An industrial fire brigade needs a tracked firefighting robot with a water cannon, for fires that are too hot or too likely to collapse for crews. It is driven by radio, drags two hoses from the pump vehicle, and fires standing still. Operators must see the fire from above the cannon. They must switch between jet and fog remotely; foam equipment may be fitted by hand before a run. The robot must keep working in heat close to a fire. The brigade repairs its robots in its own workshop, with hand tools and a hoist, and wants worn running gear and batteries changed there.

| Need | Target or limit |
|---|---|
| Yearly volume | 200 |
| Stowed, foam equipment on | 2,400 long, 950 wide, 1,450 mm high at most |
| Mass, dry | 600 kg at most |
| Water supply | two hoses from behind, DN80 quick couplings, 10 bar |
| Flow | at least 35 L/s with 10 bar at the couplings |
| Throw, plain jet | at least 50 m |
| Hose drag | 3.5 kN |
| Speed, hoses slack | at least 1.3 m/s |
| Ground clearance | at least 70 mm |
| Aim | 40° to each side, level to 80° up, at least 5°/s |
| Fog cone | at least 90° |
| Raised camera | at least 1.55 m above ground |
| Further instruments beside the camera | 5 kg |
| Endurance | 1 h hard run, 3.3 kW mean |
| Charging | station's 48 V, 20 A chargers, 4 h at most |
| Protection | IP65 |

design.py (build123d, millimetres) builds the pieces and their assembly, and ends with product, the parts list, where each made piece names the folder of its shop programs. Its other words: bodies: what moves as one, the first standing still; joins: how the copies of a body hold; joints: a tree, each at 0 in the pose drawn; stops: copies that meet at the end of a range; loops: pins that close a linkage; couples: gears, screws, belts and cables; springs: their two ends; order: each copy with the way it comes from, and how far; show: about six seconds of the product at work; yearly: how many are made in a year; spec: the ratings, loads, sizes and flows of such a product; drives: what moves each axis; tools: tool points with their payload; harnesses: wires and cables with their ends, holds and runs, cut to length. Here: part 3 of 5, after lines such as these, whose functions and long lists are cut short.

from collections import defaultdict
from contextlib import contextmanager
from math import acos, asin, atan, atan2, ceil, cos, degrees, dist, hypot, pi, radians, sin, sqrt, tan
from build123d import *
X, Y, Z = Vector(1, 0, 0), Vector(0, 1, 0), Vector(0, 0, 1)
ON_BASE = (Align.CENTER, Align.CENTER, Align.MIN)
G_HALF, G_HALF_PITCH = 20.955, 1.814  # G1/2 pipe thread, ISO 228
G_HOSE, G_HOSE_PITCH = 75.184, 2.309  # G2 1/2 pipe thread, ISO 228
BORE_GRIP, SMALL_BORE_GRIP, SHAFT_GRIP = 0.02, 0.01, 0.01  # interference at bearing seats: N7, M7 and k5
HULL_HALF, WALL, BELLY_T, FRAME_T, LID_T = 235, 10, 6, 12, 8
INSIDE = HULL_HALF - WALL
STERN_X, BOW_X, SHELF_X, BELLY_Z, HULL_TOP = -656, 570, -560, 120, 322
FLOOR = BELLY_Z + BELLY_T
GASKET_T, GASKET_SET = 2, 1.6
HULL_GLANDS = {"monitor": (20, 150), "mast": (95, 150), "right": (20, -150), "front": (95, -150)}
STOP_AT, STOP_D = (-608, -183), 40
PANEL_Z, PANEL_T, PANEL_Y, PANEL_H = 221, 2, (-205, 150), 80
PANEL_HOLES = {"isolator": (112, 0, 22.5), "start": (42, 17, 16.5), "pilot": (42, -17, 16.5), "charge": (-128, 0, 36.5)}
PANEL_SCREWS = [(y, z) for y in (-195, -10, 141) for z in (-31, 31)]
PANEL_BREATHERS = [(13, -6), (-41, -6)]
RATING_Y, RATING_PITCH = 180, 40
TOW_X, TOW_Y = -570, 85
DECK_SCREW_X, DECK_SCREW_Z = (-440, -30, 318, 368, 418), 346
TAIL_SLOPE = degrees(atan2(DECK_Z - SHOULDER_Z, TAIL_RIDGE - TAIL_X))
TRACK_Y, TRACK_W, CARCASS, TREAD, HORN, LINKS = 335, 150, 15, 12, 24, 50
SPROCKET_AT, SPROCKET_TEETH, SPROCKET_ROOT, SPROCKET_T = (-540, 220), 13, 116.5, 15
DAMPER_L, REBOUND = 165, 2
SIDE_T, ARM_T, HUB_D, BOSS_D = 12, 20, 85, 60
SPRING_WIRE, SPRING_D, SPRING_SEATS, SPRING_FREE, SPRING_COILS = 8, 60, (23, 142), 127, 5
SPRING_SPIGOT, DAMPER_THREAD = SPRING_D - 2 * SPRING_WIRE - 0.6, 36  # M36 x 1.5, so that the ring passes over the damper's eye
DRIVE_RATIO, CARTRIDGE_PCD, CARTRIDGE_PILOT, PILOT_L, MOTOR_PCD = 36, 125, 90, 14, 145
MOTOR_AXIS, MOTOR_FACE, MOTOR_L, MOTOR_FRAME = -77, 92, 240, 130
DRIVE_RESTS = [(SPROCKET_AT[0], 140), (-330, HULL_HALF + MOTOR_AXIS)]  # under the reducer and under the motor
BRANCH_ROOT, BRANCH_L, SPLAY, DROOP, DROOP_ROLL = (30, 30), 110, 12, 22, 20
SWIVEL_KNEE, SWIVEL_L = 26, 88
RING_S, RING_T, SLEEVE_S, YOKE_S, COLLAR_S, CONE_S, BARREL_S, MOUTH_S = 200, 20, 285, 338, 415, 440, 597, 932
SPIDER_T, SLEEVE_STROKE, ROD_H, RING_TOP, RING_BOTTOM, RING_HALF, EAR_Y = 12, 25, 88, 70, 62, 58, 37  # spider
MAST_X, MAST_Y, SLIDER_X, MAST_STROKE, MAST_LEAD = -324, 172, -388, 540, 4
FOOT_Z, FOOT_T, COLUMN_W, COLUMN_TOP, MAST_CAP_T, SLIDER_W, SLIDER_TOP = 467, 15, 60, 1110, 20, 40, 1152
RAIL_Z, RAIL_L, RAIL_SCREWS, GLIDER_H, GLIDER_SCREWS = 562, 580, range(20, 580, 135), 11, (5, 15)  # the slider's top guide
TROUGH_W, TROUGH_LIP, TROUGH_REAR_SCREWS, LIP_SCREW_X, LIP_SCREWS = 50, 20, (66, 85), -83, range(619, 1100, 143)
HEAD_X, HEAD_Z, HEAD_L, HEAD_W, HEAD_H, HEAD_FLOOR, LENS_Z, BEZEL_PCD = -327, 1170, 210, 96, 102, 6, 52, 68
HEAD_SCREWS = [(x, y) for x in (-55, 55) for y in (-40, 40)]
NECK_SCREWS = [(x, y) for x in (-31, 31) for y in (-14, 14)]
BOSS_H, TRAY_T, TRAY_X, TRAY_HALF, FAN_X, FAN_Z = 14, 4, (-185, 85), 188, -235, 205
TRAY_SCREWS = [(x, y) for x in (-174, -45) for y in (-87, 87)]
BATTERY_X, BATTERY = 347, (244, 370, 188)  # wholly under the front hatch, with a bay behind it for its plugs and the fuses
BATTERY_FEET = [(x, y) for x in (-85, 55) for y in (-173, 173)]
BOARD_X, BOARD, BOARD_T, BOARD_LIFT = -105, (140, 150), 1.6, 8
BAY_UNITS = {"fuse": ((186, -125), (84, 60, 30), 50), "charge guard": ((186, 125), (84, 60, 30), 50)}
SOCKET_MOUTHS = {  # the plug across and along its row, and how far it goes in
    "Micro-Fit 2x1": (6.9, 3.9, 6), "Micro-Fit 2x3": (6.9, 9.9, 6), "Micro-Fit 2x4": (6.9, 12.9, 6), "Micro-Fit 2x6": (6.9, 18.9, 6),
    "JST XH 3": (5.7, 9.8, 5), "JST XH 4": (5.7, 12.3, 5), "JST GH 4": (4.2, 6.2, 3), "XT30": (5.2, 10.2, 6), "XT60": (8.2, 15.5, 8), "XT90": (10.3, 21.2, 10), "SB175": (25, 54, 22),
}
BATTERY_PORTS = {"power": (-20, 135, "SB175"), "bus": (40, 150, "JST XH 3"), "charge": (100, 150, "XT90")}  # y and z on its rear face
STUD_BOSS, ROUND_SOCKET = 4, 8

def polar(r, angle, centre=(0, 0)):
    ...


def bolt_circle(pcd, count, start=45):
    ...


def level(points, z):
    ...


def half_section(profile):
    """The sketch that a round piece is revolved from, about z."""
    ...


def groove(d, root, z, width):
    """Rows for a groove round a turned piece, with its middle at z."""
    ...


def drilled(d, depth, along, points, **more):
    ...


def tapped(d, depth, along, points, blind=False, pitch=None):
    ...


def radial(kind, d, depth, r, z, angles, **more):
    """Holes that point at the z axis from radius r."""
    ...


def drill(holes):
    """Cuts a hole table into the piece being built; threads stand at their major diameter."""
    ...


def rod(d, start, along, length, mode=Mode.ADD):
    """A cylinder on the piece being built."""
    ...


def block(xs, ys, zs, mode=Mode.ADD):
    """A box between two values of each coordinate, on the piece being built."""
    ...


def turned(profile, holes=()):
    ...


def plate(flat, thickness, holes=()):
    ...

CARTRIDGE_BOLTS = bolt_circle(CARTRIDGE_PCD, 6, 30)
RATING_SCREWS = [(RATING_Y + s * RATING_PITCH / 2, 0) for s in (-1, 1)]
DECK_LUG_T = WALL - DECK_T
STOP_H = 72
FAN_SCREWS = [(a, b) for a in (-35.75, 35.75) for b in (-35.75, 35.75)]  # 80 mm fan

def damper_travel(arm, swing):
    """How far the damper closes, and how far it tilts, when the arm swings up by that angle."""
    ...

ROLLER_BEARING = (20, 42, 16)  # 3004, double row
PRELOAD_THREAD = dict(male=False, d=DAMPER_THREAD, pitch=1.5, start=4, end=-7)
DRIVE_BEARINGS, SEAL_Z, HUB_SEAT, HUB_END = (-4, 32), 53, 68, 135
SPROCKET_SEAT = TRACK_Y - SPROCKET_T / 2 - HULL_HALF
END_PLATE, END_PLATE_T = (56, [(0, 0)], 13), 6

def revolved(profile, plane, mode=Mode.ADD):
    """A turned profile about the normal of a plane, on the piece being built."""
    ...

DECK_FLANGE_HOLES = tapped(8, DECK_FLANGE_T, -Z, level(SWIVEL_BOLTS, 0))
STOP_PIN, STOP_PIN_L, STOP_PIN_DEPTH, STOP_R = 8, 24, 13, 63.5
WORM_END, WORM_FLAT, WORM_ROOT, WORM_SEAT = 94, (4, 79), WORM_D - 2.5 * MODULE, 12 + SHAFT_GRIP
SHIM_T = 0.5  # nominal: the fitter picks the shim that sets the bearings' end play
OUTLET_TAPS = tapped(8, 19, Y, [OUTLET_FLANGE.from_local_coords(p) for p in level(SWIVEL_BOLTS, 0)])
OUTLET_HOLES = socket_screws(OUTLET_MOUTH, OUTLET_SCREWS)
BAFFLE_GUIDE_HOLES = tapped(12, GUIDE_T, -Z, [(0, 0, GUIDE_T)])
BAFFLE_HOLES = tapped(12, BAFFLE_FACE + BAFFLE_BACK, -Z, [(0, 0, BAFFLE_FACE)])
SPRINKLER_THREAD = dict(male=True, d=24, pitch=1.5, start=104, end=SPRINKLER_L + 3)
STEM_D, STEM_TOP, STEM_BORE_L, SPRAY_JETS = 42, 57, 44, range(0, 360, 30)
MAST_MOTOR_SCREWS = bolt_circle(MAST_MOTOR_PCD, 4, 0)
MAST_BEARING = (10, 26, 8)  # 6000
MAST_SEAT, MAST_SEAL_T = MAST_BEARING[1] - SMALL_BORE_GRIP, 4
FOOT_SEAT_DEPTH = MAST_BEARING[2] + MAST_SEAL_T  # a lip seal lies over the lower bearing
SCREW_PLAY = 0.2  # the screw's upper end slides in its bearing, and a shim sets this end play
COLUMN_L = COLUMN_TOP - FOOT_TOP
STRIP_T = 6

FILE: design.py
TROUGH_STRIP_HOLES = tapped(4, STRIP_T, -Z, [(z - LIP_SCREWS[0], 0, STRIP_T) for z in LIP_SCREWS])


def trough_strip_flat():
    """Inside the trough's lip, it keeps the moving cable off the sheet's edge"""
    with BuildSketch() as flat:
        with Locations((-20, 0)):
            RectangleRounded(LIP_SCREWS[-1] - LIP_SCREWS[0] + 40, 18, 4, align=(Align.MIN, Align.CENTER))
    return flat.sketch


def make_trough_strip():
    return plate(trough_strip_flat(), STRIP_T, TROUGH_STRIP_HOLES)


HEAD_ROWS = [(-HEAD_L / 2, 27), (-25, 7), (60, 20), (HEAD_L / 2, 20)]  # x, and the facet along both top edges
HEAD_WALL, HEAD_END_WALL, LENS_BORE, VENT_X = 4, 8, 56, -12
LENS_LEAD = 0.8  # a 30 degree lead-in for the bezel's O-ring
BEZEL_SCREWS = bolt_circle(BEZEL_PCD, 4)
HEAD_FLOOR_TAPS = tapped(4, 10, Z, level(HEAD_SCREWS, 0), blind=True)
HEAD_BEZEL_TAPS = {s: tapped(3, HEAD_END_WALL, X * -s, [(s * HEAD_L / 2, y, LENS_Z + z) for y, z in BEZEL_SCREWS]) for s in (-1, 1)}
HEAD_VENT_TAP = tapped(12, HEAD_WALL, -Z, [(VENT_X, 0, HEAD_H)], pitch=1)
HEAD_SIDE_SCREW = (HEAD_SCREWS[0][0], -HEAD_W / 2, 25)
HEAD_SIDE_TAP = tapped(4, 8, Y, [HEAD_SIDE_SCREW], blind=True)


def head_body(wall=0, end=0):
    with BuildPart() as body:
        for x, facet in HEAD_ROWS:
            half, top, cut = HEAD_W / 2 - wall, HEAD_H - wall, facet - wall / 2
            with BuildSketch(Plane.YZ.offset(max(min(x, HEAD_L / 2 - end), end - HEAD_L / 2))):
                Polygon((-half, 0), (half, 0), (half, top - cut), (half - cut, top), (cut - half, top), (-half, top - cut), align=None)
        loft(ruled=True)
    return body.part


def head_shell():
    with BuildPart() as shell:
        add(head_body())
        add(head_body(HEAD_WALL, HEAD_END_WALL), mode=Mode.SUBTRACT)
        for x, y in HEAD_SCREWS:
            rod(11, (x, y, 0), Z, HEAD_H)
            block((x - 5.5, x + 5.5), (y, 2 * y), (0, HEAD_H))
        add(head_body(), mode=Mode.INTERSECT)
    return shell.part


def make_head_housing():
    with BuildPart() as piece:
        add(head_shell())
        rod(LENS_BORE, (-HEAD_L / 2, 0, LENS_Z), X, HEAD_L, Mode.SUBTRACT)
        lead_l = LENS_LEAD / tan(radians(30))
        for s in (-1, 1):
            revolved([(0, 0), (LENS_BORE + 2 * LENS_LEAD, 0), (LENS_BORE, lead_l), (0, lead_l)], Plane((s * HEAD_L / 2, 0, LENS_Z), z_dir=X * -s), Mode.SUBTRACT)
        drill(HEAD_FLOOR_TAPS + HEAD_BEZEL_TAPS[-1] + HEAD_BEZEL_TAPS[1] + HEAD_VENT_TAP + HEAD_SIDE_TAP)
    return piece.part


HEAD_GLAND_AT, SENSOR_X, GAS_PORT = (SLIDER_X - HEAD_X - 14, 35), 8, 25  # the gas sensor's cells face down, on their own inlet
SENSOR_SCREWS = [(SENSOR_X, -32), (SENSOR_X, 32)]
HEAD_FLOOR_HOLES = [
    *drilled(4.5, HEAD_FLOOR, Z, level(HEAD_SCREWS, 0), countersink=9.2),
    *tapped(5, HEAD_FLOOR, Z, [(SLIDER_X - HEAD_X + x, y, 0) for x, y in NECK_SCREWS]),
    *tapped(4, HEAD_FLOOR, Z, level(SENSOR_SCREWS, 0)),
    *tapped(16, HEAD_FLOOR, Z, level([HEAD_GLAND_AT], 0), pitch=1.5),
    *tapped(GAS_PORT, HEAD_FLOOR, Z, [(SENSOR_X, 0, 0)], pitch=1.5),
]


def head_floor_flat():
    with BuildSketch() as flat:
        RectangleRounded(HEAD_L, HEAD_W, 1)
    return flat.sketch


def head_gasket_flat():
    with BuildSketch() as flat:
        add(head_floor_flat())
        Rectangle(HEAD_L - 2 * HEAD_END_WALL, HEAD_W - 2 * HEAD_WALL, mode=Mode.SUBTRACT)
        with Locations(*HEAD_SCREWS):
            RectangleRounded(11, 13, 2)
            Circle(2.25, mode=Mode.SUBTRACT)
    return flat.sketch


def make_head_gasket():
    return plate(head_gasket_flat(), GASKET_T)


def make_head_floor():
    return plate(head_floor_flat(), HEAD_FLOOR, HEAD_FLOOR_HOLES)


BEZEL_T, WINDOW_SEAT, WINDOW_T, CAMERA_D, BEZEL_SET_Z = 9, 5, 5, 46, -14
BEZEL_SEAL = -4
BEZEL_GROOVE = [(LENS_BORE - 0.1, BEZEL_SEAL - 1.4), (52.8, BEZEL_SEAL - 1.4), (52.8, BEZEL_SEAL + 1.4), (LENS_BORE - 0.1, BEZEL_SEAL + 1.4)]  # O-ring 52 x 2
BEZEL = [(CAMERA_D + 0.1, -20, 0.5), (LENS_BORE - 0.1, -20, 0.5), *BEZEL_GROOVE, (LENS_BORE - 0.1, 0), (82, 0), (82, BEZEL_T, -3), (52, BEZEL_T), (42, WINDOW_SEAT + 1), (42, WINDOW_SEAT), (CAMERA_D + 0.1, WINDOW_SEAT)]
BEZEL_HOLES = drilled(3.4, BEZEL_T, -Z, level(BEZEL_SCREWS, BEZEL_T), countersink=6.9) + radial(tapped, 4, 6, LENS_BORE / 2, BEZEL_SET_Z, [0])


def make_bezel():
    return turned(BEZEL, BEZEL_HOLES)


# ---------------------------------------------------------------- Standard parts

ACROSS_FLATS = {3: 5.5, 4: 7, 5: 8, 6: 10, 8: 13, 10: 16, 12: 18, 16: 24, 20: 30, 36: 46}
HEAD_SIZES = {  # by thread: across, high, hexagon socket
    "ISO4762": {3: (5.5, 3, 2.5), 4: (7, 4, 3), 5: (8.5, 5, 4), 6: (10, 6, 5), 8: (13, 8, 6), 10: (16, 10, 8)},
    "ISO7380": {3: (5.7, 1.65, 2), 4: (7.6, 2.2, 2.5), 5: (9.5, 2.75, 3), 6: (10.5, 3.3, 4), 8: (14, 4.4, 5)},
    "ISO10642": {3: (6.72, 1.86, 2), 4: (8.96, 2.48, 2.5), 6: (13.44, 3.72, 4)},
    "ISO4017": {8: (13, 5.3, 0), 10: (16, 6.4, 0), 12: (18, 7.5, 0)},
    "ISO4026": {4: (4, 0, 2), 5: (5, 0, 2.5), 6: (6, 0, 3), 8: (8, 0, 4)},
}


def hexagon(across_flats, z, height, mode=Mode.ADD):
    with BuildSketch(Plane.XY.offset(z)) as outline:
        RegularPolygon(across_flats / 2, 6, major_radius=False)
    extrude(outline.sketch, height, mode=mode)


def make_screw(standard, d, length):
    across, high, socket = HEAD_SIZES[standard][d]
    head = {
        "ISO4762": [(d, 0), (across, 0), (across, high, d / 10), (0, high)],
        "ISO7380": [(d, 0), (across, 0), (across, high / 6), (across * 0.8, high * 0.65), (across * 0.48, high), (0, high)],
        "ISO10642": [(d, -high), (across, 0), (0, 0)],
    }.get(standard, [(d, 0), (0, 0)])
    with BuildPart() as piece:
        revolve(half_section([(0, -length), (d, -length, min(0.6, d / 8)), *head]), Axis.Z)
        if socket:
            hexagon(socket, head[-1][1], -0.45 * d, Mode.SUBTRACT)
        else:
            hexagon(across, 0, high)
    return piece.part


def make_nut(d, height):
    with BuildPart() as piece:
        hexagon(ACROSS_FLATS[d], 0, height)
        Hole(d / 2)
    return piece.part


def make_axle_nut():
    with BuildPart() as piece:
        revolve(half_section([(20, 0), (32, 0, 0.5), (32, 6.6, 0.5), (27, 6.6), (27, 9.6, 1), (20, 9.6)]), Axis.Z)
        with PolarLocations(16, 4):
            Box(5, 4, 6.6, align=ON_BASE, mode=Mode.SUBTRACT)
    return piece.part


def make_ring(bore, outside, width):
    """A washer, a seal, a window, or one ring of a ball bearing."""
    return turned([(bore, 0), (outside, 0), (outside, width), (bore, width)])


def make_race(size, outer):
    bore, outside, width = size
    between = bore + 0.32 * (outside - bore)
    return make_ring(between + 0.6, outside, width) if outer else make_ring(bore, between, width)


def make_o_ring(bore, cord):
    with BuildPart() as piece:
        Torus((bore + cord) / 2, cord / 2)
    return piece.part


def make_key(width, height, length, middle, floor):
    with BuildPart() as piece:
        with BuildSketch(Plane((floor, 0, middle), x_dir=Z, z_dir=X)):
            SlotOverall(length - 0.1, width - 0.02)
        extrude(amount=height)
    return piece.part


def make_shoulder_screw():
    with BuildPart() as piece:
        revolve(half_section([(0, -53), (8, -53, 0.6), (8, -40), (9.97, -40), (9.97, 0), (16, 0), (16, 7, 0.6), (0, 7)]), Axis.Z)
        hexagon(5, 7, -4, Mode.SUBTRACT)
    return piece.part


def make_thumb_screw():
    return turned([(0, -20), (8, -20, 0.6), (8, 0), (16, 0), (16, 12), (30, 12, 0.6), (30, 18, 0.6), (0, 18)])


def make_grease_nipple():
    with BuildPart() as piece:
        revolve(half_section([(0, -5.5), (6, -5.5, 0.5), (6, 3), (4.5, 6), (6.5, 8), (4.5, 10), (0, 10)]), Axis.Z)
        hexagon(7, 0, 3)
    return piece.part


def make_clinch_nut():
    return turned([(6, -0.9), (8.72, -0.9), (8.72, 0), (11, 0), (11, 4), (6, 4)])


BAFFLE_ROD_L, STUD_L, STUD_DEPTH = 355, {"Slew stud": 125, "Elevation stud": 95}, 16


def make_stud(d, length):
    return turned([(0, -length), (d, -length, 0.6), (d, 0, 0.6), (0, 0)])


def make_circlip(bore, outside, width):
    with BuildPart() as piece:
        Cylinder(outside / 2, width, align=ON_BASE)
        Hole(bore / 2)
        block((0, outside), (-2, 2), (0, width), Mode.SUBTRACT)
    return piece.part


def make_gland(d, bore, thread, height):
    with BuildPart() as piece:
        revolve(half_section([(0, -thread), (d, -thread), (d, 5.5), (d + 5, 5.5), (d + 5, height, -5), (0, height)]), Axis.Z)
        hexagon(1.2 * d, 0, 3.5)
        Hole(bore / 2)
    return piece.part


def make_grommet(hole, bore, sheet, lip=4):
    return turned([(bore, -sheet - 2), (hole + lip, -sheet - 2, 1), (hole + lip, -sheet), (hole, -sheet), (hole, 0), (hole + 4, 0), (hole + 4, 3, -2), (bore, 3)])


CLIP_REACH, CLIP_T, LOOM_D, HEAD_CABLE_D = 18, 2, 13.5, 6.2


def make_cable_clip(bore, screw=5):
    """P-clip: the screw is at the origin, the cable runs along y."""
    with BuildPart() as piece:
        block((-6, CLIP_REACH), (-6, 6), (0, CLIP_T))
        rod(bore + 2 * CLIP_T, (CLIP_REACH, -6, bore / 2 + 3), Y, 12)
        rod(bore, (CLIP_REACH, -6, bore / 2 + 3), Y, 12, Mode.SUBTRACT)
        Hole(screw / 2 + 0.15)
    return piece.part


MOUNT_H = 6


def make_tie_mount():
    with BuildPart() as piece:
        Box(19, 19, 2, align=ON_BASE)
        Box(10, 8, MOUNT_H, align=ON_BASE)
        block((-2.75, 2.75), (-5, 5), (2, 4), Mode.SUBTRACT)
    return piece.part


def make_board_spacer():
    with BuildPart() as piece:
        hexagon(ACROSS_FLATS[3], 0, BOARD_LIFT)
        rod(3, (0, 0, 0), -Z, 6)
        rod(3, (0, 0, BOARD_LIFT), -Z, 6, Mode.SUBTRACT)
    return piece.part

# ---------------------------------------------------------------- Bought units


def port(kind, at, out=Z, across=X):
    """A terminal stud, a round socket or a flush one, on a face of the piece being built."""
    if kind.startswith("ring"):
        d = int(kind[-1])
        rod(2 * d, at, out, STUD_BOSS)
        rod(d, at, out, STUD_BOSS + 1.5 * d)
    elif kind in SOCKET_MOUTHS:
        width, length, depth = SOCKET_MOUTHS[kind]
        with Locations(Plane(at, x_dir=across, z_dir=-out).location):
            Box(width + 0.2, length + 0.2, depth + 0.5, align=ON_BASE, mode=Mode.SUBTRACT)
            Box(width / 2, 0.6, depth + 1, align=ON_BASE)  # key
    else:
        rod({"SM": 6.35, "M8": 8, "M1": 12}[kind[:2]], Vector(at) - out * 2, out, ROUND_SOCKET + 2)


DAMPER_TUBE, PISTON = 88, 72


def make_damper_body():
    """z runs from the upper eye toward the clevis; y is the pins' axis."""
    with BuildPart() as piece:
        revolve(half_section([(0, 10), (18, 10), (18, 15), (DAMPER_THREAD, 15, 1), (DAMPER_THREAD, 40), (32, 40), (32, DAMPER_TUBE, 2), (12.1, DAMPER_TUBE), (12.1, 80.5), (24.1, 80.5), (24.1, 18), (0, 18)]), Axis.Z)
        rod(26, (0, -ARM_T / 2, 0), Y, ARM_T)
        rod(14, (0, -ARM_T / 2, 0), Y, ARM_T, Mode.SUBTRACT)
    return piece.part


def make_damper_rod(arm):
    bump, piston, seat = DAMPER_TUBE + damper_travel(arm, arm["bump"])[0], 80.5 + damper_travel(arm, -REBOUND)[0], SPRING_SEATS[1]
    with BuildPart() as piece:
        revolve(half_section([(0, PISTON), (24, PISTON), (24, piston), (12, piston), (12, bump), (28, bump), (28, seat - 2), (SPRING_SPIGOT, seat - 2), (SPRING_SPIGOT, seat), (SPRING_D, seat), (SPRING_D, seat + 4, 1), (0, seat + 4)]), Axis.Z)
        block((-11, 11), (-20, 20), (seat + 4, DAMPER_L))
        rod(22, (0, -20, DAMPER_L), Y, 40)
        block((-12, 12), (-ARM_T / 2 - 0.2, ARM_T / 2 + 0.2), (seat + 5, DAMPER_L + 12), Mode.SUBTRACT)
        rod(10, (0, -20, DAMPER_L), Y, 40, Mode.SUBTRACT)
    return piece.part


MOTOR_BOLTS = bolt_circle(MOTOR_PCD, 4)
HUB_CLAMP = (-19, 6, -20.5)
REDUCER_INPUT = Plane((MOTOR_FACE, 0, MOTOR_AXIS), x_dir=Z, z_dir=X)


def make_reducer_case():
    with BuildPart() as piece:
        block((-65, 65), (-65, 65), (-132, -24))
        fillet(piece.edges().filter_by(Axis.Z), 20)
        rod(148, (0, 0, -WALL), -Z, 16)
        rod(90, (60, 0, MOTOR_AXIS), X, 20)
        with BuildSketch(REDUCER_INPUT):
            RectangleRounded(MOTOR_FRAME, MOTOR_FRAME, 12)
        extrude(amount=-14)
        for d, start, along, length in ((50.1, (0, 0, -130), Z, 130), (104, (0, 0, -103), Z, 65), (52, (20, 0, MOTOR_AXIS), X, 24.1), (58, (61, 0, MOTOR_AXIS), X, 40), (12, (MOTOR_FACE + HUB_CLAMP[2], 0, MOTOR_AXIS + HUB_CLAMP[0]), -Y, 70), (36.1, (40, 0, MOTOR_AXIS), X, 60), (110, REDUCER_INPUT.origin, -X, 5)):
            rod(d, start, along, length, Mode.SUBTRACT)
        rod(CARTRIDGE_PILOT + 0.05, (0, 0, 0), -Z, PILOT_L + 1, Mode.SUBTRACT)
        drill(drilled(10, 18, -Z, level(CARTRIDGE_BOLTS, -WALL)) + drilled(8, 14, -X, [REDUCER_INPUT.from_local_coords(p) for p in MOTOR_BOLTS]))
    return piece.part


def make_reducer_output():
    with BuildPart() as piece:
        revolve(half_section([(35, -129.9), (50, -129.9), (50, -52), (100, -52), (100, -38.1), (50, -38.1), (50, -12), (35, -12, 1)]), Axis.Z)
        block((0, 20.8), (-5, 5), (-130, -12), Mode.SUBTRACT)
    return piece.part


def make_reducer_pinion():
    """z runs from the motor's face toward its tail."""
    with BuildPart() as piece:
        revolve(half_section([(0, -64), (40, -64), (48, -48), (36, -48), (36, -30), (56, -30), (56, -6), (22, -6, 0.5), (22, -46), (0, -46)]), Axis.Z)
        block((9, 12), (-7, 7), (-46, -8))
        block((-30, 0), (-1, 1), (-44, 0), Mode.SUBTRACT)
        drill(drilled(11, 30, Y, [HUB_CLAMP]) + drilled(6.6, 6, -Y, [HUB_CLAMP]) + drilled(6, 30, -Y, [HUB_CLAMP]))
    return piece.part


def make_traction_motor():
    with BuildPart() as piece:
        with BuildSketch():
            RectangleRounded(MOTOR_FRAME, MOTOR_FRAME, 12)
        extrude(amount=175)
        with BuildSketch(Plane.XY.offset(14)):
            with GridLocations(114, 114, 2, 2):
                RectangleRounded(32, 32, 8)
        extrude(amount=175, mode=Mode.SUBTRACT)
        revolve(half_section([(0, -4), (109.96, -4, 0.5), (109.96, 175), (118, 175), (118, MOTOR_L, 4), (0, MOTOR_L)]), Axis.Z)  # pilot; brake and encoder cover
        revolve(half_section([(0, -4), (22.1, -4), (22.1, 29.9), (71, 29.9), (71, 160.1), (22.1, 160.1), (22.1, 215), (0, 215)]), Axis.Z, mode=Mode.SUBTRACT)
        drill(drilled(9, 14, Z, level(MOTOR_BOLTS, 0)))
    return piece.part


def make_traction_rotor():
    with BuildPart() as piece:
        revolve(half_section([(0, -45), (21.98, -45, 0.5), (21.98, 30), (70, 30), (70, 160), (21.98, 160), (21.98, 214), (0, 214)]), Axis.Z)
        block((8.98, 12), (-8, 8), (-45, -7), Mode.SUBTRACT)
    return piece.part


GEARMOTOR_L, MAST_MOTOR_L = 155, 95
GEARMOTOR_PORT, MAST_MOTOR_PORT = ("M12 power 6", (33, 0, 130), X), ("M12 6", (21, 0, 83), X)
GEARMOTOR_ROOM = [(0, 36.1), (24.2, 36.1), (24.2, 29.9), (18.1, 29.9), (18.1, 0)]


def make_gearmotor():
    with BuildPart() as piece:
        revolve(half_section([(52, 0, 0.5), (52, 35), (58, 35, 1), (58, 56), (66, 58, 1), (66, GEARMOTOR_L, -8), (0, GEARMOTOR_L), *GEARMOTOR_ROOM]), Axis.Z)
        port(*GEARMOTOR_PORT)
    return piece.part


def make_mast_motor():
    with BuildPart() as piece:
        revolve(half_section([(42, 0, 0.5), (42, MAST_MOTOR_L, 2), (0, MAST_MOTOR_L), *GEARMOTOR_ROOM]), Axis.Z)
        drill(drilled(4, 8, Z, level(MAST_MOTOR_SCREWS, 0)))
        port(*MAST_MOTOR_PORT)
    return piece.part


def make_gearmotor_output():
    with BuildPart() as piece:
        revolve(half_section([(10, 3.5, 0.5), (18, 3.5), (18, 30), (24, 30), (24, 36), (0, 36), (0, 19), (10, 19)]), Axis.Z)
        block((WORM_FLAT[0] + 0.03, 6), (-4, 4), (4, 19))
    return piece.part


def make_lead_screw():
    """z from the top of the mast's foot."""
    end, seat, shoulder = -FOOT_T - 18, MAST_BEARING[0] + SHAFT_GRIP, COLUMN_L - SHIM_T - SCREW_PLAY
    stub = [(0, end), (9.97, end, 0.5), (9.97, -FOOT_SEAT_DEPTH - 2), (seat, -FOOT_SEAT_DEPTH - 1), (seat, -MAST_SEAL_T), (14, -MAST_SEAL_T)]
    with BuildPart() as piece:
        revolve(half_section([*stub, (14, 2), (16, 3), (16, COLUMN_L - 3), (14, COLUMN_L - 2), (14, shoulder), (9.98, shoulder), (9.98, COLUMN_L + 8, 0.5), (0, COLUMN_L + 8)]), Axis.Z)
        block((WORM_FLAT[0], 6), (-6, 6), (end, end + 15), Mode.SUBTRACT)
    return piece.part


def make_slider_rail():
    """C profile along z; x runs from its back to its open side."""
    with BuildPart() as piece:
        block((0, 9.5), (-13.5, 13.5), (0, RAIL_L))
        block((2.5, 7.5), (-11.5, 11.5), (0, RAIL_L), Mode.SUBTRACT)
        block((7.5, 9.5), (-7, 7), (0, RAIL_L), Mode.SUBTRACT)
        drill(drilled(3.4, 2.5, -X, [(2.5, 0, z) for z in RAIL_SCREWS], countersink=6.9))
    return piece.part


def make_rail_glider():
    with BuildPart() as piece:
        block((2.6, 7.4), (-11.4, 11.4), (0, MAST_CAP_T))
        block((7.4, GLIDER_H), (-6.5, 6.5), (0, MAST_CAP_T))
        drill(drilled(4.5, GLIDER_H, X, [(2.6, 0, z) for z in GLIDER_SCREWS], countersink=9.2))
    return piece.part


def ears(x0, x1):
    """The foot by which a unit is screwed to the nozzle ring."""
    block((x0, x1), (-EAR_Y - 7, EAR_Y + 7), (RING_S, RING_S + RING_T))
    drill(drilled(5.5, x1 - x0, X, [(x0, s * EAR_Y, RING_S + RING_T / 2) for s in (-1, 1)]))


ACTUATOR_BACK, ACTUATOR_NUT, ACTUATOR_PORT = 184, (276, 290), ("M8 3", (120, -28, 208), -Y)


def make_nozzle_actuator():
    with BuildPart() as piece:
        block((RING_TOP + 2, 146), (-28, 28), (ACTUATOR_BACK, 232))
        fillet(piece.edges(), 9)
        with BuildSketch(Plane((109, 0, ACTUATOR_BACK + 11))):  # the seam of the gear cover
            Rectangle(80, 60)
            RectangleRounded(72, 54, 8, mode=Mode.SUBTRACT)
        extrude(amount=1, mode=Mode.SUBTRACT)
        with Locations((109, 0, ACTUATOR_BACK)), GridLocations(48, 30, 2, 2):  # its screws
            Cylinder(3, 4)
        ears(RING_TOP, RING_TOP + 6)
        revolved([(0, 0), (42, 0), *groove(42, 40, 80, 1), (42, 92, -6), (0, 92)], Plane((124, 0, 230)))
        rod(28, (ROD_H, 0, 230), Z, 76)
        port(*ACTUATOR_PORT)
        rod(14.1, (ROD_H, 0, ACTUATOR_NUT[1]), Z, 30, Mode.SUBTRACT)
        rod(20.1, (ROD_H, 0, ACTUATOR_NUT[1]), -Z, ACTUATOR_NUT[1] - ACTUATOR_NUT[0] + SLEEVE_STROKE, Mode.SUBTRACT)
    return piece.part


def make_actuator_rod():
    a, b = ACTUATOR_NUT
    return turned([(0, a), (20, a), (20, b), (14, b), (14, YOKE_S), (8, YOKE_S), (8, YOKE_S + 21, 0.6), (0, YOKE_S + 21)])


AIM_BACK, AIM_H, AIM_LENS_H = 165, -118, -143  # the lens looks out under the barrel's rims
AIM_PORT = ("M8 4", (AIM_H - 8, -30, 225), -Y)


def make_aiming_camera():
    with BuildPart() as piece:
        block((AIM_H - 42, AIM_H + 40), (-30, 30), (AIM_BACK, 272))
        chamfer(piece.edges().filter_by(Axis.Z), 6)
        block((AIM_H + 36, AIM_H + 42), (-28, 28), (240, 292))  # hood
        block((AIM_H + 40, -RING_BOTTOM - 6), (-24, 24), (RING_S, RING_S + RING_T))
        ears(-RING_BOTTOM - 6, -RING_BOTTOM)
        port(*AIM_PORT)
        rod(32, (AIM_LENS_H, 0, 272), Z, 6)
        rod(24, (AIM_LENS_H, 0, 275), Z, 3, Mode.SUBTRACT)
        for x, z in ((-26, 205), (0, 250), (16, 250)):
            rod(8, (AIM_H + x, -32, z), Y, 64)
    return piece.part


VALVE_H, COIL_Z, COIL_X = 90, 40, (-34, -92)
COIL_PORT = ("M12 4", (COIL_X[1] + 20, 0, COIL_Z - 25), -Z)


def make_drain_valve():
    """The water's pressure shuts it, and a spring opens it when the hoses go slack."""
    with BuildPart() as piece:
        revolve(half_section([(0, -2), (12, -2), (12, -13), (G_HALF, -13, 1), (G_HALF, 0), (22, 0), (22, 20, 1), (10, 20), (10, 12), (0, 12)]), Axis.Z)
        hexagon(27, 0, 10)
    return piece.part


def make_sprinkler_valve():
    with BuildPart() as piece:
        rod(G_HALF, (0, 0, -12), Z, VALVE_H + 26)
        hexagon(32, 0, 18)
        rod(42, (0, 0, 18), Z, 42)
        hexagon(34, 60, VALVE_H - 60)
        rod(36, (0, 0, COIL_Z), -X, -COIL_X[0])
        rod(16, (0, 0, COIL_Z), -X, -COIL_X[1])
        rod(36, (COIL_X[1], 0, COIL_Z), -X, 8)
        Hole(6)
    return piece.part


def make_valve_coil():
    with BuildPart() as piece:
        revolved([(16, 0), (50, 0, -5), (50, COIL_X[0] - COIL_X[1], -5), (16, COIL_X[0] - COIL_X[1])], Plane((COIL_X[1], 0, COIL_Z), z_dir=X))
        port(*COIL_PORT)
    return piece.part


SWIVEL_OUT = Location((0, 0, SWIVEL_KNEE), (0, -DROOP, 0))


def make_swivel_bend():
    mitre = Plane((0, 0, SWIVEL_KNEE)).rotated((0, -DROOP / 2, 0))
    with BuildPart() as outer_leg:
        grip = [(90, 22), (102, 22, 2), (102, 38, 2), (92, 38), (92, 62), (96, 62), (96, SWIVEL_L, 2)]
        revolved([(60, -20), (90, -20), *grip, (G_HOSE, SWIVEL_L), (G_HOSE, SWIVEL_L + 18, 1), (60, SWIVEL_L + 18)], Plane(SWIVEL_OUT))
        split(bisect_by=mitre)
    with BuildPart() as piece:
        revolve(half_section([(59, -20), (G_HOSE, -20, 1), (G_HOSE, 0), (100, 0, 1), (100, 12, 1), (91, 12), (91, 50), (59, 50)]), Axis.Z)
        split(bisect_by=mitre, keep=Keep.BOTTOM)
        add(outer_leg.part)
        rod(10, (48, 0, 6), X, 5)  # the plug of the ball race
    return piece.part


def make_hose_coupling():
    with BuildPart() as piece:
        revolve(half_section([(G_HOSE, 0, 1), (92, 0, 1), (92, 8), (104, 10), (104, 42, 3), (80, 42, 1), (80, 26), (60, 26), (60, 20), (G_HOSE, 20)]), Axis.Z)
        with Locations((0, 0, 30)):
            with PolarLocations(55, 3, 12, 36, endpoint=True):
                Box(12, 8, 20)
            with PolarLocations(55, 3, 192, 36, endpoint=True):
                Box(12, 8, 20)
    return piece.part


AERIAL_STUD = Vector(sin(radians(TAIL_SLOPE)), 0, -cos(radians(TAIL_SLOPE))) * 14


def make_aerial(length, coils):
    """Whip on a tilting base: z is up, the stud stands square to the tail panel."""
    steps = [row for z in coils for row in ((3, z - 26), (8, z - 22), (8, z + 22), (3, z + 26))]
    with BuildPart() as piece:
        revolved([(0, -14), (12, -14), (12, 0), (26, 0), (26, 5, 1), (16, 12), (0, 12)], Plane.XY.rotated((0, -TAIL_SLOPE, 0)))
        revolve(half_section([(0, 6), (14, 6), (14, 74), (17, 74), (17, 86), (9, 88), (7, 150), (3, 160), *steps, (3, length - 8), (5, length - 6), (5, length), (0, length)]), Axis.Z)
    return piece.part


def make_stop_button():
    return turned([(0, -40), (20, -40), (20, -10), (22, -10), (22, 0), (32, 0), (32, 6), (45, 6, 2), (45, 32, -18), (0, 32)])


ISOLATOR_STUDS = {"line": (-27, -13, -22), "load": (-27, 13, -22)}


def make_isolator():
    """z runs out from the hull's inner face."""
    with BuildPart() as piece:
        block((-27, 27), (-27, 27), (-38, 0))
        fillet(piece.edges().filter_by(Axis.Z), 5)
        rod(22, (0, 0, 0), Z, 20)
        block((-9.5, 9.5), (-3, 3), (20, 36))
        for at in ISOLATOR_STUDS.values():
            port("ring M8", at, -X)
    return piece.part


def make_isolator_ring():
    return turned([(22, 0), (54, 0), (54, 14, 1), (46, 14), (44, 8), (22, 8)])


def make_panel_device(d, length, thread, stud):
    """Button, lamp, sensor or camera: a round body with a recessed face, on a threaded neck."""
    return turned([(0, -stud), (thread, -stud, 0.5), (thread, 0), (d, 0), (d, length, 1.5), (0.75 * d, length), (0.72 * d, length - 2), (0, length - 2)])


def make_charging_socket():
    with BuildPart() as piece:
        revolve(half_section([(0, -34), (33, -34), (33, -20), (36, -20), (36, 0), (76, 0), (76, 6, 1), (46, 6), (46, 12), (56, 12, 1), (56, 38, 3), (0, 38)]), Axis.Z)
        with Locations((0, 0, 12)), PolarLocations(30, 12):
            Cylinder(3.5, 26, align=ON_BASE, mode=Mode.SUBTRACT)
    return piece.part


BATTERY_FOOT_T = 6


def make_battery():
    """z from the hull's floor."""
    length, width, height = BATTERY
    with BuildPart() as piece:
        block((-length / 2, length / 2), (-width / 2, width / 2), (3, 3 + height))
        chamfer(piece.edges().filter_by(Axis.Y).group_by(Axis.Z)[0].sort_by(Axis.X)[-1], 42)  # clears the hull's chin
        with Locations(*level(BATTERY_FEET, 0)):
            Box(32, 28, 3 + height, align=ON_BASE, mode=Mode.SUBTRACT)
        with Locations(*level(BATTERY_FEET, BOSS_H)):
            Box(32, 24, BATTERY_FOOT_T, align=ON_BASE)
            Hole(3.3, BATTERY_FOOT_T)
        for y in (-110, 110):  # sunk handles, for hands or a hoist's hooks
            block((-55, 55), (y - 32, y + 32), (height - 32, height + 3), Mode.SUBTRACT)
            rod(12, (-55, y, height - 4), X, 110)
        for y, z, kind in BATTERY_PORTS.values():
            port(kind, (-length / 2, y, z), -X, Z)
    return piece.part


def make_flanged_unit(size, half, ports, fins=0, corner=4, hole=4.5, well=0):
    """A boxed electric unit with a screw ear at each end."""
    length, width, height = size
    with BuildPart() as piece:
        Box(length, width, height, align=ON_BASE)
        fillet(piece.edges().filter_by(Axis.Z), corner)
        Box(2 * half + 2 * hole + 1, min(width, 40), 3, align=ON_BASE)
        with GridLocations(2 * half, 0, 2, 1):
            Hole(hole / 2)
        if fins:
            with Locations((0, 0, 6)), GridLocations((length - 20) / (fins - 1), width, fins, 2):
                Box(5, 8, height, align=ON_BASE, mode=Mode.SUBTRACT)
        if well:
            Cylinder(well / 2, 2, align=ON_BASE, mode=Mode.SUBTRACT)
        for x, y, kind in ports.values():
            port(kind, (x, y, height))
    return piece.part


FAN_T = 25


def make_fan():
    with BuildPart() as piece:
        with BuildSketch():
            RectangleRounded(80, 80, 4)
            Circle(38, mode=Mode.SUBTRACT)
            Circle(17)
            with PolarLocations(27, 7):
                Rectangle(26, 6, rotation=20)
            with Locations(*FAN_SCREWS):
                Circle(2.2, mode=Mode.SUBTRACT)
        extrude(amount=FAN_T)
    return piece.part


# ---------------------------------------------------------------- Parts list

CHAMPAGNE, BLACK, RED, GRAPHITE, BRIGHT = "#bfaea3 paint", "#1d1e21 paint", "#e2190f paint", "#2a2b2f anodised aluminium", "stainless steel"
S235, S355, C45, INOX = "mild steel S235", "structural steel S355", "steel C45", "stainless steel 304"
ALU, ALU_SHEET, ALU_CAST, ALU_PROFILE, BRONZE = "aluminium 6061-T6", "aluminium 5052-H32", "aluminium A356", "aluminium 6063-T6", "phosphor bronze"
MADE = [
    (S235, CHAMPAGNE, "Hull side, Belly, Top frame, Rear lid, Front lid, Service cover, Deck lug, Tow eye, Floor boss, Drive rest"),
    (INOX, CHAMPAGNE, "Deck cover, Tail panel, Bonnet, Nose panel, Deck panel, Panel ledge"),
    (INOX, BRIGHT, "Stop column, Rear plate, Rating plate, Feed pipe, Standpipe, Saddle, Saddle gusset, Check flap, Spider, Baffle, Baffle guide"),
    (INOX, BRIGHT, "Scraper ring, Sleeve yoke, Foam barrel, Sprinkler ring, Pivot retainer, Axle sleeve, Shaft spacer"),
    (INOX, BLACK, "Inlet plate"),
    (INOX, RED, "Deck flange"),
    (S355, BLACK, "Side plate, Pivot pin, Damper seat, Jack post, Arm hub, Trailing arm, Leading arm, Bearing boss, Roller bracket, Roller post"),
    (S355, BLACK, "Tension plate, Tension post, Idler arm, Sprocket, Sprocket hub, Cartridge, Road wheel, Idler"),
    (S235, BLACK, "Pivot cap, Wheel cap, Shaft end plate, Mast pedestal, Pedestal plate"),
    (C45, "zinc steel", "Axle"),
    ("alloy steel 42CrMo4", "blackened steel", "Drive shaft, Worm"),
    (BRONZE, "bronze", "Pivot bush, Worm wheel"),
    ("acetal (POM)", "black plastic", "Guide shoe, Trough strip"),
    ("rubber CR", "black rubber", "Tyre"),
    ("silicone", "black rubber", "Rear gasket, Front gasket, Service gasket, Rear plate gasket, Cartridge gasket, Head gasket"),
    ("rubber EPDM", "black rubber", "Inlet gasket"),
    (ALU_CAST, RED, "Collector, Riser, Return bend, Outlet elbow"),
    (ALU_CAST, BLACK, "Intake cone, Head housing"),
    (ALU, RED, "Worm housing, Slew cover, Elevation cover, Slew journal, Elevation journal, Foam collar"),
    (ALU, BLACK, "Collector flange, Mast slider, Slider block, Head bracket"),
    (ALU, "aluminium", "Slew spacer, Carriage, Bezel, Mixing funnel"),
    (ALU, GRAPHITE, "Inlet body, Worm cap, Slew worm cap, Motor adapter, Nozzle body, Pattern sleeve, Nozzle ring, Mouth rim, Preload ring"),
    (ALU, GRAPHITE, "Return roller, Sprinkler body, Sprinkler head, Sprinkler cap, Mast foot, Mast cap, Slider rest"),
    (ALU_PROFILE, GRAPHITE, "Mast column"),
    (ALU_SHEET, BLACK, "Cable trough, Head floor"),
    (ALU_SHEET, "aluminium", "Tray"),
    ("FR4", "green plastic", "Control board"),
]
pieces = {name: dict(folder=name.lower().replace(" ", "_"), material=material, finish=finish) for material, finish, names in MADE for name in names.split(", ")}
pieces["Coil spring"] = dict(folder="coil_spring", material="spring steel", finish=BLACK)


def thread(male, d, pitch, start, end):
    start, end = [(0, 0, p) if isinstance(p, (int, float)) else tuple(p) for p in (start, end)]
    return {"male": male, "d": d, "pitch": pitch, "from": start, "to": end}


def bought(name, what, finish=None, grams=None, threads=None, material=None):
    given = dict(bought=what, finish=finish, grams=grams, threads=threads, material=material)
    pieces[name] = {key: value for key, value in given.items() if value}


pieces["Sprinkler body"]["threads"] = [thread(**SPRINKLER_THREAD)]
pieces["Sprinkler head"]["threads"] = [thread(False, 24, 1.5, 0, 22), thread(False, 6, 1, STEM_TOP, STEM_TOP - 7)]
for name, taps in (("Deck flange", DECK_FLANGE_HOLES), ("Outlet elbow", OUTLET_TAPS + OUTLET_HOLES), ("Baffle", BAFFLE_HOLES), ("Baffle guide", BAFFLE_GUIDE_HOLES)):
    pieces[name]["threads"] = [thread(False, tap["tap"], tap["pitch"], tap["at"], Vector(tap["at"]) + Vector(tap["along"]) * tap["tap_depth"]) for tap in taps]
pieces["Preload ring"]["threads"] = [thread(**PRELOAD_THREAD)]

BEARINGS = {
    "Wheel bearing": ("sealed ball bearing 6204-2RS, 20 x 47 x 14", (20, 47, 14), 105),
    "Roller bearing": ("sealed double-row ball bearing 3004-2RS, 20 x 42 x 16", ROLLER_BEARING, 90),
    "Drive bearing": ("sealed ball bearing 6208-2RS, 40 x 80 x 18", (40, 80, 18), 370),
    "Swivel bearing": ("sealed ball bearing 61817-2RS, 85 x 110 x 13", (85, 110, 13), 270),
    "Worm bearing": ("sealed angular contact ball bearing 7201-B-2RS, 12 x 32 x 10", (12, 32, 10), 37),
    "Mast bearing": ("BEARING 6000", MAST_BEARING, 19),
}
for name, (what, _, grams) in BEARINGS.items():
    bought(f"{name} inner", what, "steel", round(0.3 * grams))
    bought(f"{name} outer", what, "steel", round(0.7 * grams))

REDUCER = f"right-angle bevel-helical reducer {DRIVE_RATIO}:1, 400 Nm, hollow shaft 35"
TRACTION = "brushless motor 48 V 2400 W, 7.7 Nm, 3800 rpm at most, 130 frame, with 16 Nm spring brake, Hall sensors and encoder"
GEARMOTOR = "DC gear motor 24 V 70 W, 64 rpm, 8 Nm, IP67, with absolute multi-turn encoder on RS-485"
MAST_MOTOR = "DC gear motor 24 V 45 W, 375 rpm, 0.9 Nm, IP67, with absolute multi-turn encoder on RS-485"
RAIL = "low-profile linear slide 27 x 9.5, aluminium rail with a dry-running plastic glider"
ACTUATOR = "linear actuator 24 V 20 W, 750 N, 25 mm stroke, with limit switches"
DAMPER, LEAD_SCREW, VALVE = "oil damper, 165 mm between eyes", "lead screw Tr16x4 with machined ends and bronze nut", "solenoid valve G1/2, 24 V 10 W"
bought("Track", "flame-retardant rubber track belt 150 x 60 x 50, steel cords and links", "#2b2b2d rubber", 21000, material="rubber CR")
bought("Reducer case", REDUCER, "grey paint", 10500, [
    *[thread(False, 10, 1.5, (x, y, -WALL), (x, y, -WALL - 18)) for x, y in CARTRIDGE_BOLTS],
    *[thread(False, 8, 1.25, *[REDUCER_INPUT.from_local_coords((x, y, z)) for z in (0, -14)]) for x, y in MOTOR_BOLTS],
], "cast iron")
bought("Reducer output", REDUCER, "steel", 2200)
bought("Reducer pinion", REDUCER, "steel", 600, [thread(False, 6, 1, *[(HUB_CLAMP[0], y, HUB_CLAMP[2]) for y in (-1, -17)])])
bought("Traction motor", TRACTION, "black paint", 9500, material="aluminium")
bought("Traction rotor", TRACTION, "steel", 3500)
bought("Damper body", DAMPER, "black paint", 380, [thread(True, DAMPER_THREAD, 1.5, 15, 40)], "steel")
bought("Damper rod", DAMPER, "blackened steel", 260, material="steel")
bought("Front damper rod", DAMPER, "blackened steel", 280, material="steel")
bought("Monitor motor", GEARMOTOR, "#34363b paint", 1350, material="aluminium")
bought("Monitor motor output", GEARMOTOR, "steel", 60)
bought("Mast motor", MAST_MOTOR, "black paint", 520, [thread(False, 4, 0.7, (x, y, 0), (x, y, 8)) for x, y in MAST_MOTOR_SCREWS], "steel")
bought("Mast motor output", MAST_MOTOR, "steel", 60)
bought("Lead screw", LEAD_SCREW, BRIGHT, 830)
bought("Lead nut", LEAD_SCREW, "bronze", 95)
bought("Slider rail", RAIL, GRAPHITE, 170, material="aluminium")
bought("Rail glider", RAIL, "black plastic", 4, material="acetal (POM)")
bought("Nozzle actuator", ACTUATOR, BLACK, 750, material="aluminium")
bought("Actuator rod", ACTUATOR, BRIGHT, 100, [thread(True, 8, 1.25, YOKE_S, YOKE_S + 21)])
bought("Aiming camera", "thermal and colour camera 24 V 6 W, IP67", BLACK, 750, material="aluminium")
bought("Sprinkler valve", VALVE, BRIGHT, 520, [thread(True, G_HALF, G_HALF_PITCH, 0, -12), thread(True, G_HALF, G_HALF_PITCH, VALVE_H, VALVE_H + 14)])
bought("Valve coil", VALVE, "black plastic", 260)
bought("Drain valve", "automatic drain valve G1/2, PN25, shuts above 0.3 bar", BRIGHT, 90, [thread(True, G_HALF, G_HALF_PITCH, 0, -13)])
bought("Swivel bend", "swivel hose bend DN65, 22 degrees, G2 1/2", BLACK, 1300, [
    thread(True, G_HOSE, G_HOSE_PITCH, 0, -20),
    thread(True, G_HOSE, G_HOSE_PITCH, *[(SWIVEL_OUT * Pos(0, 0, SWIVEL_L + z)).position for z in (0, 18)]),
], "aluminium")
bought("Hose coupling", "fire hose quick coupling DN80, G2 1/2 female", "aluminium", 420, [thread(False, G_HOSE, G_HOSE_PITCH, 0, 20)], "aluminium")
bought("Coupling seal", "lip seal for a DN80 hose coupling", "black rubber", 25, material="rubber EPDM")
bought("Control aerial", "whip antenna 433 MHz on a tilting base", "steel", 180, [thread(True, 12, 1, 0, AERIAL_STUD)])
bought("Video aerial", "whip antenna 1.4 GHz on a tilting base", "steel", 180, pieces["Control aerial"]["threads"])
bought("Stop button", "one-piece flameproof emergency stop button M22 with potted leads, latching, 24 V 3 A, IP67", "#c8142c plastic", 70, [thread(True, 22, 1.5, 0, -10)])
bought("Isolator", "key-operated battery isolator switch 48 V 150 A", "steel", 280, [thread(True, 22, 1.5, 0, 20)])
bought("Isolator ring", "guard ring nut M22 x 1.5", BRIGHT, 130, [thread(False, 22, 1.5, 0, 8)])
bought("Start button", "push button M16, 24 V, IP67", "black plastic", 25, [thread(True, 16, 1, 0, -26)])
bought("Pilot lamp", "panel-mount pilot lamp M16, LED, 24 V 0.5 W, IP67", "black plastic", 25, [thread(True, 16, 1, 0, -26)])
bought("Charging socket", "charging socket 60 V 25 A with screw cap, M36", BRIGHT, 520, [thread(True, 36, 1.5, 0, -20)])
bought("Head lamp", "sealed LED lamp 24 V 10 W", "aluminium", 240, [thread(True, 16, 1, 0, -14)])
bought("Front camera", "driving camera 24 V 3 W, IP67", BRIGHT, 220, [thread(True, 16, 1, 0, -14)])
bought("Obstacle sensor", "ultrasonic sensor 24 V 1 W, 3 m, IP67", "black plastic", 45, [thread(True, 16, 1, 0, -14)])
bought("Battery", "lithium battery 48 V 80 Ah in a flameproof steel case with handles, with protection board (BMS) and thermistors", "#27476e paint", 48000, material="steel")
bought("Traction driver", "brushless motor driver 48 V, 65 A, 110 A peak, CAN, with brake output", "aluminium", 900)  # it draws 40 A at most from the battery
bought("Contactor", "sealed contactor 150 A with precharge, coil 24 V 3 W", "black plastic", 430)
bought("Main fuse", "fuse block 58 V: 100 A for the drives, 15 A for the converter", "black plastic", 140)
bought("Charge guard", "charging fuse 58 V 25 A with blocking diode, in one block", "black plastic", 160)
bought("Bus bar", "negative bus bar 150 A, four studs", "black plastic", 120)
bought("Converter", "DC-DC converter 48 V to 24 V, 300 W", "aluminium", 330)
bought("Radio", "control and video radio with encoder, 24 V 15 W", "grey paint", 300)
bought("Fan", "fan 80 x 25, 24 V 2 W", "black plastic", 85)
bought("Mast camera", "camera module 24 V 3 W", "black plastic", 110)
bought("Camera window", "toughened glass disc 46 x 5", "#22262e glass", 21, material="glass")
bought("Gas sensor", "multi-gas sensor unit with video hub, 24 V 4 W", "grey plastic", 260)
bought("Gas inlet", f"sintered flame arrester M{GAS_PORT} x 1.5", BRIGHT, 45, [thread(True, GAS_PORT, 1.5, 0, -HEAD_FLOOR)])
bought("Breather", "flameproof breather plug M12 x 1, IP67", BRIGHT, 15, [thread(True, 12, 1, 0, -10)])
bought("Grease nipple", "grease nipple DIN 71412 A M6 x 1", BRIGHT, 3, [thread(True, 6, 1, 0, -5.5)])
bought("Thumb screw", "knurled thumb screw DIN 464 M8 x 20", BRIGHT, 58, [thread(True, 8, 1.25, 0, -20)])
bought("Guide ring", "split PTFE guide ring 95 x 100 x 9.5", "grey plastic", 16, material="PTFE")
bought("Worm shim", "shim ring DIN 988 22 x 32 x 0.5", "steel", 2)
bought("Mast shim", "shim ring DIN 988 10 x 16 x 0.5", "steel", 0.5)
bought("Stop pin", f"hardened dowel pin ISO 8734 C1 {STOP_PIN} x {STOP_PIN_L}", BRIGHT, 9)
bought("Mast seal", "lip shaft seal 14 x 26 x 4", "black rubber", 3, material="rubber NBR")
bought("Shaft seal", "double-lip shaft seal 50 x 80 x 8", "black rubber", 35, material="rubber NBR")
bought("Shaft circlip", "circlip DIN 471 40 x 1.75", "blackened steel", 6, material="spring steel")
bought("Swivel circlip", "circlip DIN 471 85 x 3", BRIGHT, 36, material="spring steel")
bought("Roller circlip", "light internal retaining ring for a 42 bore, 0.8 thick", BRIGHT, 2, material="stainless spring steel 301")
pieces["Shaft circlip"]["flexible"] = pieces["Swivel circlip"]["flexible"] = pieces["Roller circlip"]["flexible"] = True
bought("Reducer key", "parallel key DIN 6885 A 10 x 8 x 70", "steel", 43)
bought("Sprocket key", "parallel key DIN 6885 A 12 x 8 x 50", "steel", 36)
bought("Swivel key", "parallel key DIN 6885 A 8 x 7 x 22", "steel", 9)
bought("Clevis bolt", "shoulder screw ISO 7379 10 x 40, M8", BRIGHT, 40, [thread(True, 8, 1.25, -40, -53)])
bought("Seat washer", "large washer ISO 7093 M8", BRIGHT, 6)
bought("Axle nut", "self-locking ring nut GUK M20 x 1 with nylon insert", "zinc steel", 25, [thread(False, 20, 1, 0, 9.6)])
bought("Sealing washer", "bonded seal washer M10, 10.7 x 16 x 1.5", "black zinc steel", 1, material="steel")
bought("Socket nut", "locknut M36 x 1.5", BRIGHT, 40, [thread(False, 36, 1.5, 0, 6)])
bought("Hull gland", "flameproof barrier cable gland M25 x 1.5", "nickel", 110, [thread(True, 25, 1.5, 0, -12)], "brass")
bought("Board spacer", "hexagon spacer M3 x 8, male and female", "brass", 2, [thread(True, 3, 0.5, 0, -6), thread(False, 3, 0.5, BOARD_LIFT, 2)])
for name, what in (("Loom grommet", "rubber grommet 22 x 14"), ("Lead grommet", "rubber grommet 12 x 7")):
    bought(name, what, "black rubber", 3, material="rubber EPDM")
bought("Mast buffer", "rubber washer 28 x 40 x 4", "black rubber", 3, material="rubber EPDM")
bought("Tie mount", "self-adhesive cable tie mount 19 x 19", "black plastic", 1, material="PA6")
bought("Loom clip", "cushioned P-clip 13", "black rubber", 9, material="stainless steel")
bought("Cable clip", "nylon P-clip 6 for M3", "black plastic", 1, material="PA6")
for name, what in (("Spigot seal", "ORING 79x3"), ("Swivel seal", "ORING 75x3"), ("Sleeve seal", "ORING 95x3"), ("Bezel seal", "ORING 52x2")):
    bought(name, what, material="rubber EPDM")
for name, what in (("Cover seal", "ORING 89x2"), ("Dirt seal", "ORING 42x3.5")):
    bought(name, what, material="rubber NBR")
for name, what in (
    ("Panel nut", "ISO4035 M16x1"), ("Aerial nut", "ISO4035 M12x1"), ("Nut M8", "ISO4032 M8"), ("Nut M10", "ISO4032 M10"),
    ("Nut M12", "ISO4032 M12"), ("Washer M10", "ISO7089 M10"), ("Flap pin", "ISO2338 6x70"), ("Baffle rod", f"ROD M12x{BAFFLE_ROD_L}"),
    *[(stud, f"ROD M8x{length}") for stud, length in STUD_L.items()],
    ("Neck dowel", "ISO2338 6x16"), ("Bayonet pin", "ISO2338 8x18"),
):
    bought(name, what, BRIGHT)
bought("Clinch nut", "CLINCH M6", BRIGHT, material="hardened stainless steel 17-4PH")  # the grade for stainless sheet
bought("Mast gland", "GLAND M16")


# ---------------------------------------------------------------- Assembly, in the fitter's order

places, bodies, benches, screw_sizes = defaultdict(list), defaultdict(list, hull=[]), [[]], {}
joins, joints, stops, loops, couples, springs, drives = [], [], [], [], [], [], []
SCREW_NAMES = {"ISO4762": "Cap screw", "ISO7380": "Button screw", "ISO10642": "Sunk screw", "ISO4017": "Bolt", "ISO4026": "Set screw"}
CAP, BUTTON, SUNK, BOLT, SET = SCREW_NAMES
OVER = Rot(180, 0, 0)


def frame(origin, z=Z, x=X):
    return Plane(origin, x_dir=x, z_dir=z).location


def up(z):
    return Pos(0, 0, z)


def numbers(vector):
    return [round(v, 5) + 0 for v in vector]


def axis_of(place):
    return Plane(place).z_dir


def put(piece, where, body="hull", way=1, travel=60, together=False, **more):
    """Places copies in one step. They come from `way`: a vector, or 1 or -1 along their own z. Gives the copy's name, or a list for a list."""
    spots, names = where if isinstance(where, list) else [where], []
    for spot in spots:
        places[piece].append(spot)
        names.append(f"{piece}-{len(places[piece])}")
    bodies[body] += names
    if "path" in more:
        more["path"] = [numbers(move) for move in more["path"]]
    if together:
        benches[-1][-1]["put"] += names
    elif benches[-1] and "in_place" not in more and "path" not in more:
        benches[-1].append({"put": names[:], "from": numbers(way if isinstance(way, Vector) else axis_of(spots[0]) * way), "travel": travel, **more})
    else:
        benches[-1].append({"put": names[:], **more})
    return names if isinstance(where, list) else names[0]


@contextmanager
def group(name, way=Z, travel=100, path=None, **more):
    """What is put inside is built aside first, and then goes on as one."""
    benches.append([])
    yield
    steps = benches.pop()
    move = {"path": [numbers(p) for p in path]} if path else {"from": numbers(way), "travel": travel}
    benches[-1] += [{"group": name, "steps": steps}, {"put": [f"@{name}"], **move, **more}]


def screws(standard, d, length, face, points=((0, 0),), body="hull", black=False, **way_in):
    name = f"{SCREW_NAMES[standard]} M{d}x{length}" + " black" * black
    screw_sizes[name] = (standard, d, length)
    bought(name, f"{standard} M{d}x{length}", "black zinc steel" if black else BRIGHT)
    return put(name, [face * Pos(x, y) for x, y in points], body, **(way_in or {"travel": length + 4}))


def radial_frame(r, z, angle):
    return frame((*polar(r, angle), z), (*polar(1, angle), 0), Z)


def radial_screws(standard, d, length, place, r, z, angles, body="hull"):
    return [screws(standard, d, length, place * radial_frame(r, z, a), body=body)[0] for a in angles]


def join(kind, first, *others):
    joins.extend([first, other, kind] for other in others)


def bearing(name, place, inner_body, outer_body, way=1, travel=40):
    return put(f"{name} inner", place, inner_body, way, travel), put(f"{name} outer", place, outer_body, together=True)


def joint(name, on, at, axis, span=None, kind="hinge", moves=None, **more):
    joints.append(dict(name=name, type=kind, on=on, moves=moves or name, at=numbers(at), axis=numbers(axis), **({"range": numbers(span)} if span else {}), **more))


def upright(point, side, y, thickness):
    """A plate drawn in x and z, from y to y + thickness off the middle on that side."""
    return frame((point[0], y + thickness if side > 0 else -y, point[1]), -Y)


def outward(point, side, y):
    return frame((point[0], side * y, point[1]), Y * side)


SIDES, mounts = {"right": -1, "left": 1}, {}


def stick_mounts(base, z, **rows):
    """Rows of cable tie mounts, for cables that run along x."""
    for name, spots in rows.items():
        row = put("Tie mount", [Pos(x, y, z) for x, y in spots], travel=30)
        mounts[name] = mounts.get(name, []) + row
        join("glue", base, *row)


# Every screw and pipe thread is set with anaerobic compound, which locks it and seals those that pass through a wall; these are not listed as joins
# Hull weldment, MIG; the beads outside the deck lugs are dressed flush
belly = put("Belly", frame((SHELF_X, 0, HULL_TOP), -Z, -X))
boss_spots = TRAY_SCREWS + [(BATTERY_X + x, y) for x, y in BATTERY_FEET] + [(x, y + s * half) for (x, y), _, half in BAY_UNITS.values() for s in (-1, 1)]
join("weld", belly, *put("Floor boss", [Pos(x, y, FLOOR) for x, y in boss_spots], travel=220))
join("weld", belly, *put("Drive rest", [frame((x - WALL / 2, s * y, FLOOR), X, Y) for x, y in DRIVE_RESTS for s in (-1, 1)], way=Z, travel=220))
join("weld", belly, *put("Tow eye", [upright((TOW_X, BELLY_Z), s, TOW_Y, WALL) for s in (-1, 1)], way=-Z))
join("weld", belly, put("Stop column", Pos(*STOP_AT, HULL_TOP)))
top_frame = put("Top frame", up(HULL_TOP - FRAME_T))
join("weld", belly, top_frame)
for s in SIDES.values():
    wall = put("Hull side", upright((0, 0), s, INSIDE, WALL), way=Y * s)
    join("weld", wall, belly, top_frame, *put("Deck lug", [upright((x, HULL_TOP), s, INSIDE, DECK_LUG_T) for x in DECK_SCREW_X], way=Z))

# Rear plate and its fittings; in this frame x is the robot's y, y is up and z points into the hull
PANEL = frame((STERN_X - GASKET_SET - PANEL_T, 0, PANEL_Z), X, Y)
PANEL_INSIDE, BY_REAR_HATCH = PANEL_T + GASKET_SET + BELLY_T, [X * 220, Z * 200]
put("Rear plate gasket", PANEL * up(PANEL_T + GASKET_SET - GASKET_T), way=-1)
put("Rear plate", PANEL, way=-1)

screws(BUTTON, 5, 10, PANEL * OVER, PANEL_SCREWS)
put("Breather", [PANEL * Pos(y, z) * OVER for y, z in PANEL_BREATHERS])
put("Rating plate", PANEL * Pos(RATING_Y, 0, GASKET_SET), way=-1)
screws(BUTTON, 3, 8, PANEL * up(GASKET_SET) * OVER, RATING_SCREWS)
fitting = {name: PANEL * Pos(y, z) for name, (y, z, _) in PANEL_HOLES.items()}
put("Isolator", fitting["isolator"] * up(PANEL_INSIDE) * OVER, path=BY_REAR_HATCH)
put("Isolator ring", fitting["isolator"] * OVER)
for name, piece, nut in (("start", "Start button", "Panel nut"), ("pilot", "Pilot lamp", "Panel nut"), ("charge", "Charging socket", "Socket nut")):
    put(piece, fitting[name] * OVER)
    put(nut, fitting[name] * up(PANEL_INSIDE), path=BY_REAR_HATCH)
put("Stop button", Pos(*STOP_AT, HULL_TOP + STOP_H))
stick_mounts(belly, FLOOR, power=[(-300, 68), (-500, 68)], panel=[(-300, -68), (-510, -68)], charge=[(-400, -20)])
glands = dict(zip(HULL_GLANDS, put("Hull gland", [Pos(x, y, HULL_TOP) for x, y in HULL_GLANDS.values()])))


def fit_track_drive(label, s):
    shaft_body, rotor_body, at = f"{label} sprocket", f"{label} rotor", outward(SPROCKET_AT, s, HULL_HALF)
    motor_at = at * REDUCER_INPUT.location
    with group(f"{label} motor and reducer", path=[Y * -40 * s, X * 95, Z * 220]):
        put("Reducer case", at)
        output = put("Reducer output", at, shaft_body, together=True)
        pinion = put("Reducer pinion", motor_at, rotor_body, together=True)
        motor = put("Traction motor", motor_at), put("Traction rotor", motor_at, rotor_body, together=True)
        screws(CAP, 8, 25, motor_at * up(14), MOTOR_BOLTS)
        screws(CAP, 6, 20, motor_at * frame(HUB_CLAMP, Y), body=rotor_body, black=True, travel=80)
        join("clamp", pinion, motor[1])  # the reducer's clamping hub
    put("Cartridge gasket", at)
    with group(f"{label} cartridge", Y * s, 140):
        cartridge = put("Cartridge", at)
        inboard = bearing("Drive bearing", at * up(DRIVE_BEARINGS[0]), shaft_body, "hull", -1)
        put("Shaft spacer", at * up(DRIVE_BEARINGS[0] + 18), shaft_body)
        outboard = bearing("Drive bearing", at * up(DRIVE_BEARINGS[1]), shaft_body, "hull")
        shaft = put("Drive shaft", at, shaft_body, travel=200)
        join("snap", put("Shaft circlip", at * up(DRIVE_BEARINGS[0] - 1.75), shaft_body, -1, 130), shaft)
        join("press", cartridge, inboard[1], outboard[1], put("Shaft seal", at * up(SEAL_Z), travel=90))
        join("press", shaft, inboard[0], outboard[0])
        put("Reducer key", at, shaft_body, X)
        put("Sprocket key", at, shaft_body, X)
    put("Sealing washer", [at * Pos(x, y, 14) for x, y in CARTRIDGE_BOLTS], travel=130)
    screws(CAP, 10, 40, at * up(15.5), CARTRIDGE_BOLTS, black=True)
    with group(f"{label} sprocket", Y * s):
        hub = put("Sprocket hub", at, shaft_body)
        sprocket = put("Sprocket", upright(SPROCKET_AT, s, HULL_HALF + SPROCKET_SEAT, SPROCKET_T), shaft_body, Y * s)
        join("weld", hub, sprocket)
    put("Shaft end plate", at * up(HUB_END), shaft_body)
    screws(BOLT, 12, 30, at * up(HUB_END + END_PLATE_T), body=shaft_body, black=True)
    joint(shaft_body, "hull", (at * up(TRACK_Y - HULL_HALF)).position, Y)
    joint(rotor_body, "hull", motor_at.position, X)
    couples.append(dict(follows=rotor_body, drive=shaft_body, ratio=s * DRIVE_RATIO, between=[pinion, output], unit=True))
    drives.append(dict(joint=shaft_body, by=motor, rated=255, peak=380, speed=630, brake=True))  # 7.7 Nm x 36 at 92 %: the two tracks pull 4.1 kN; the drivers cap the peak
    return sprocket
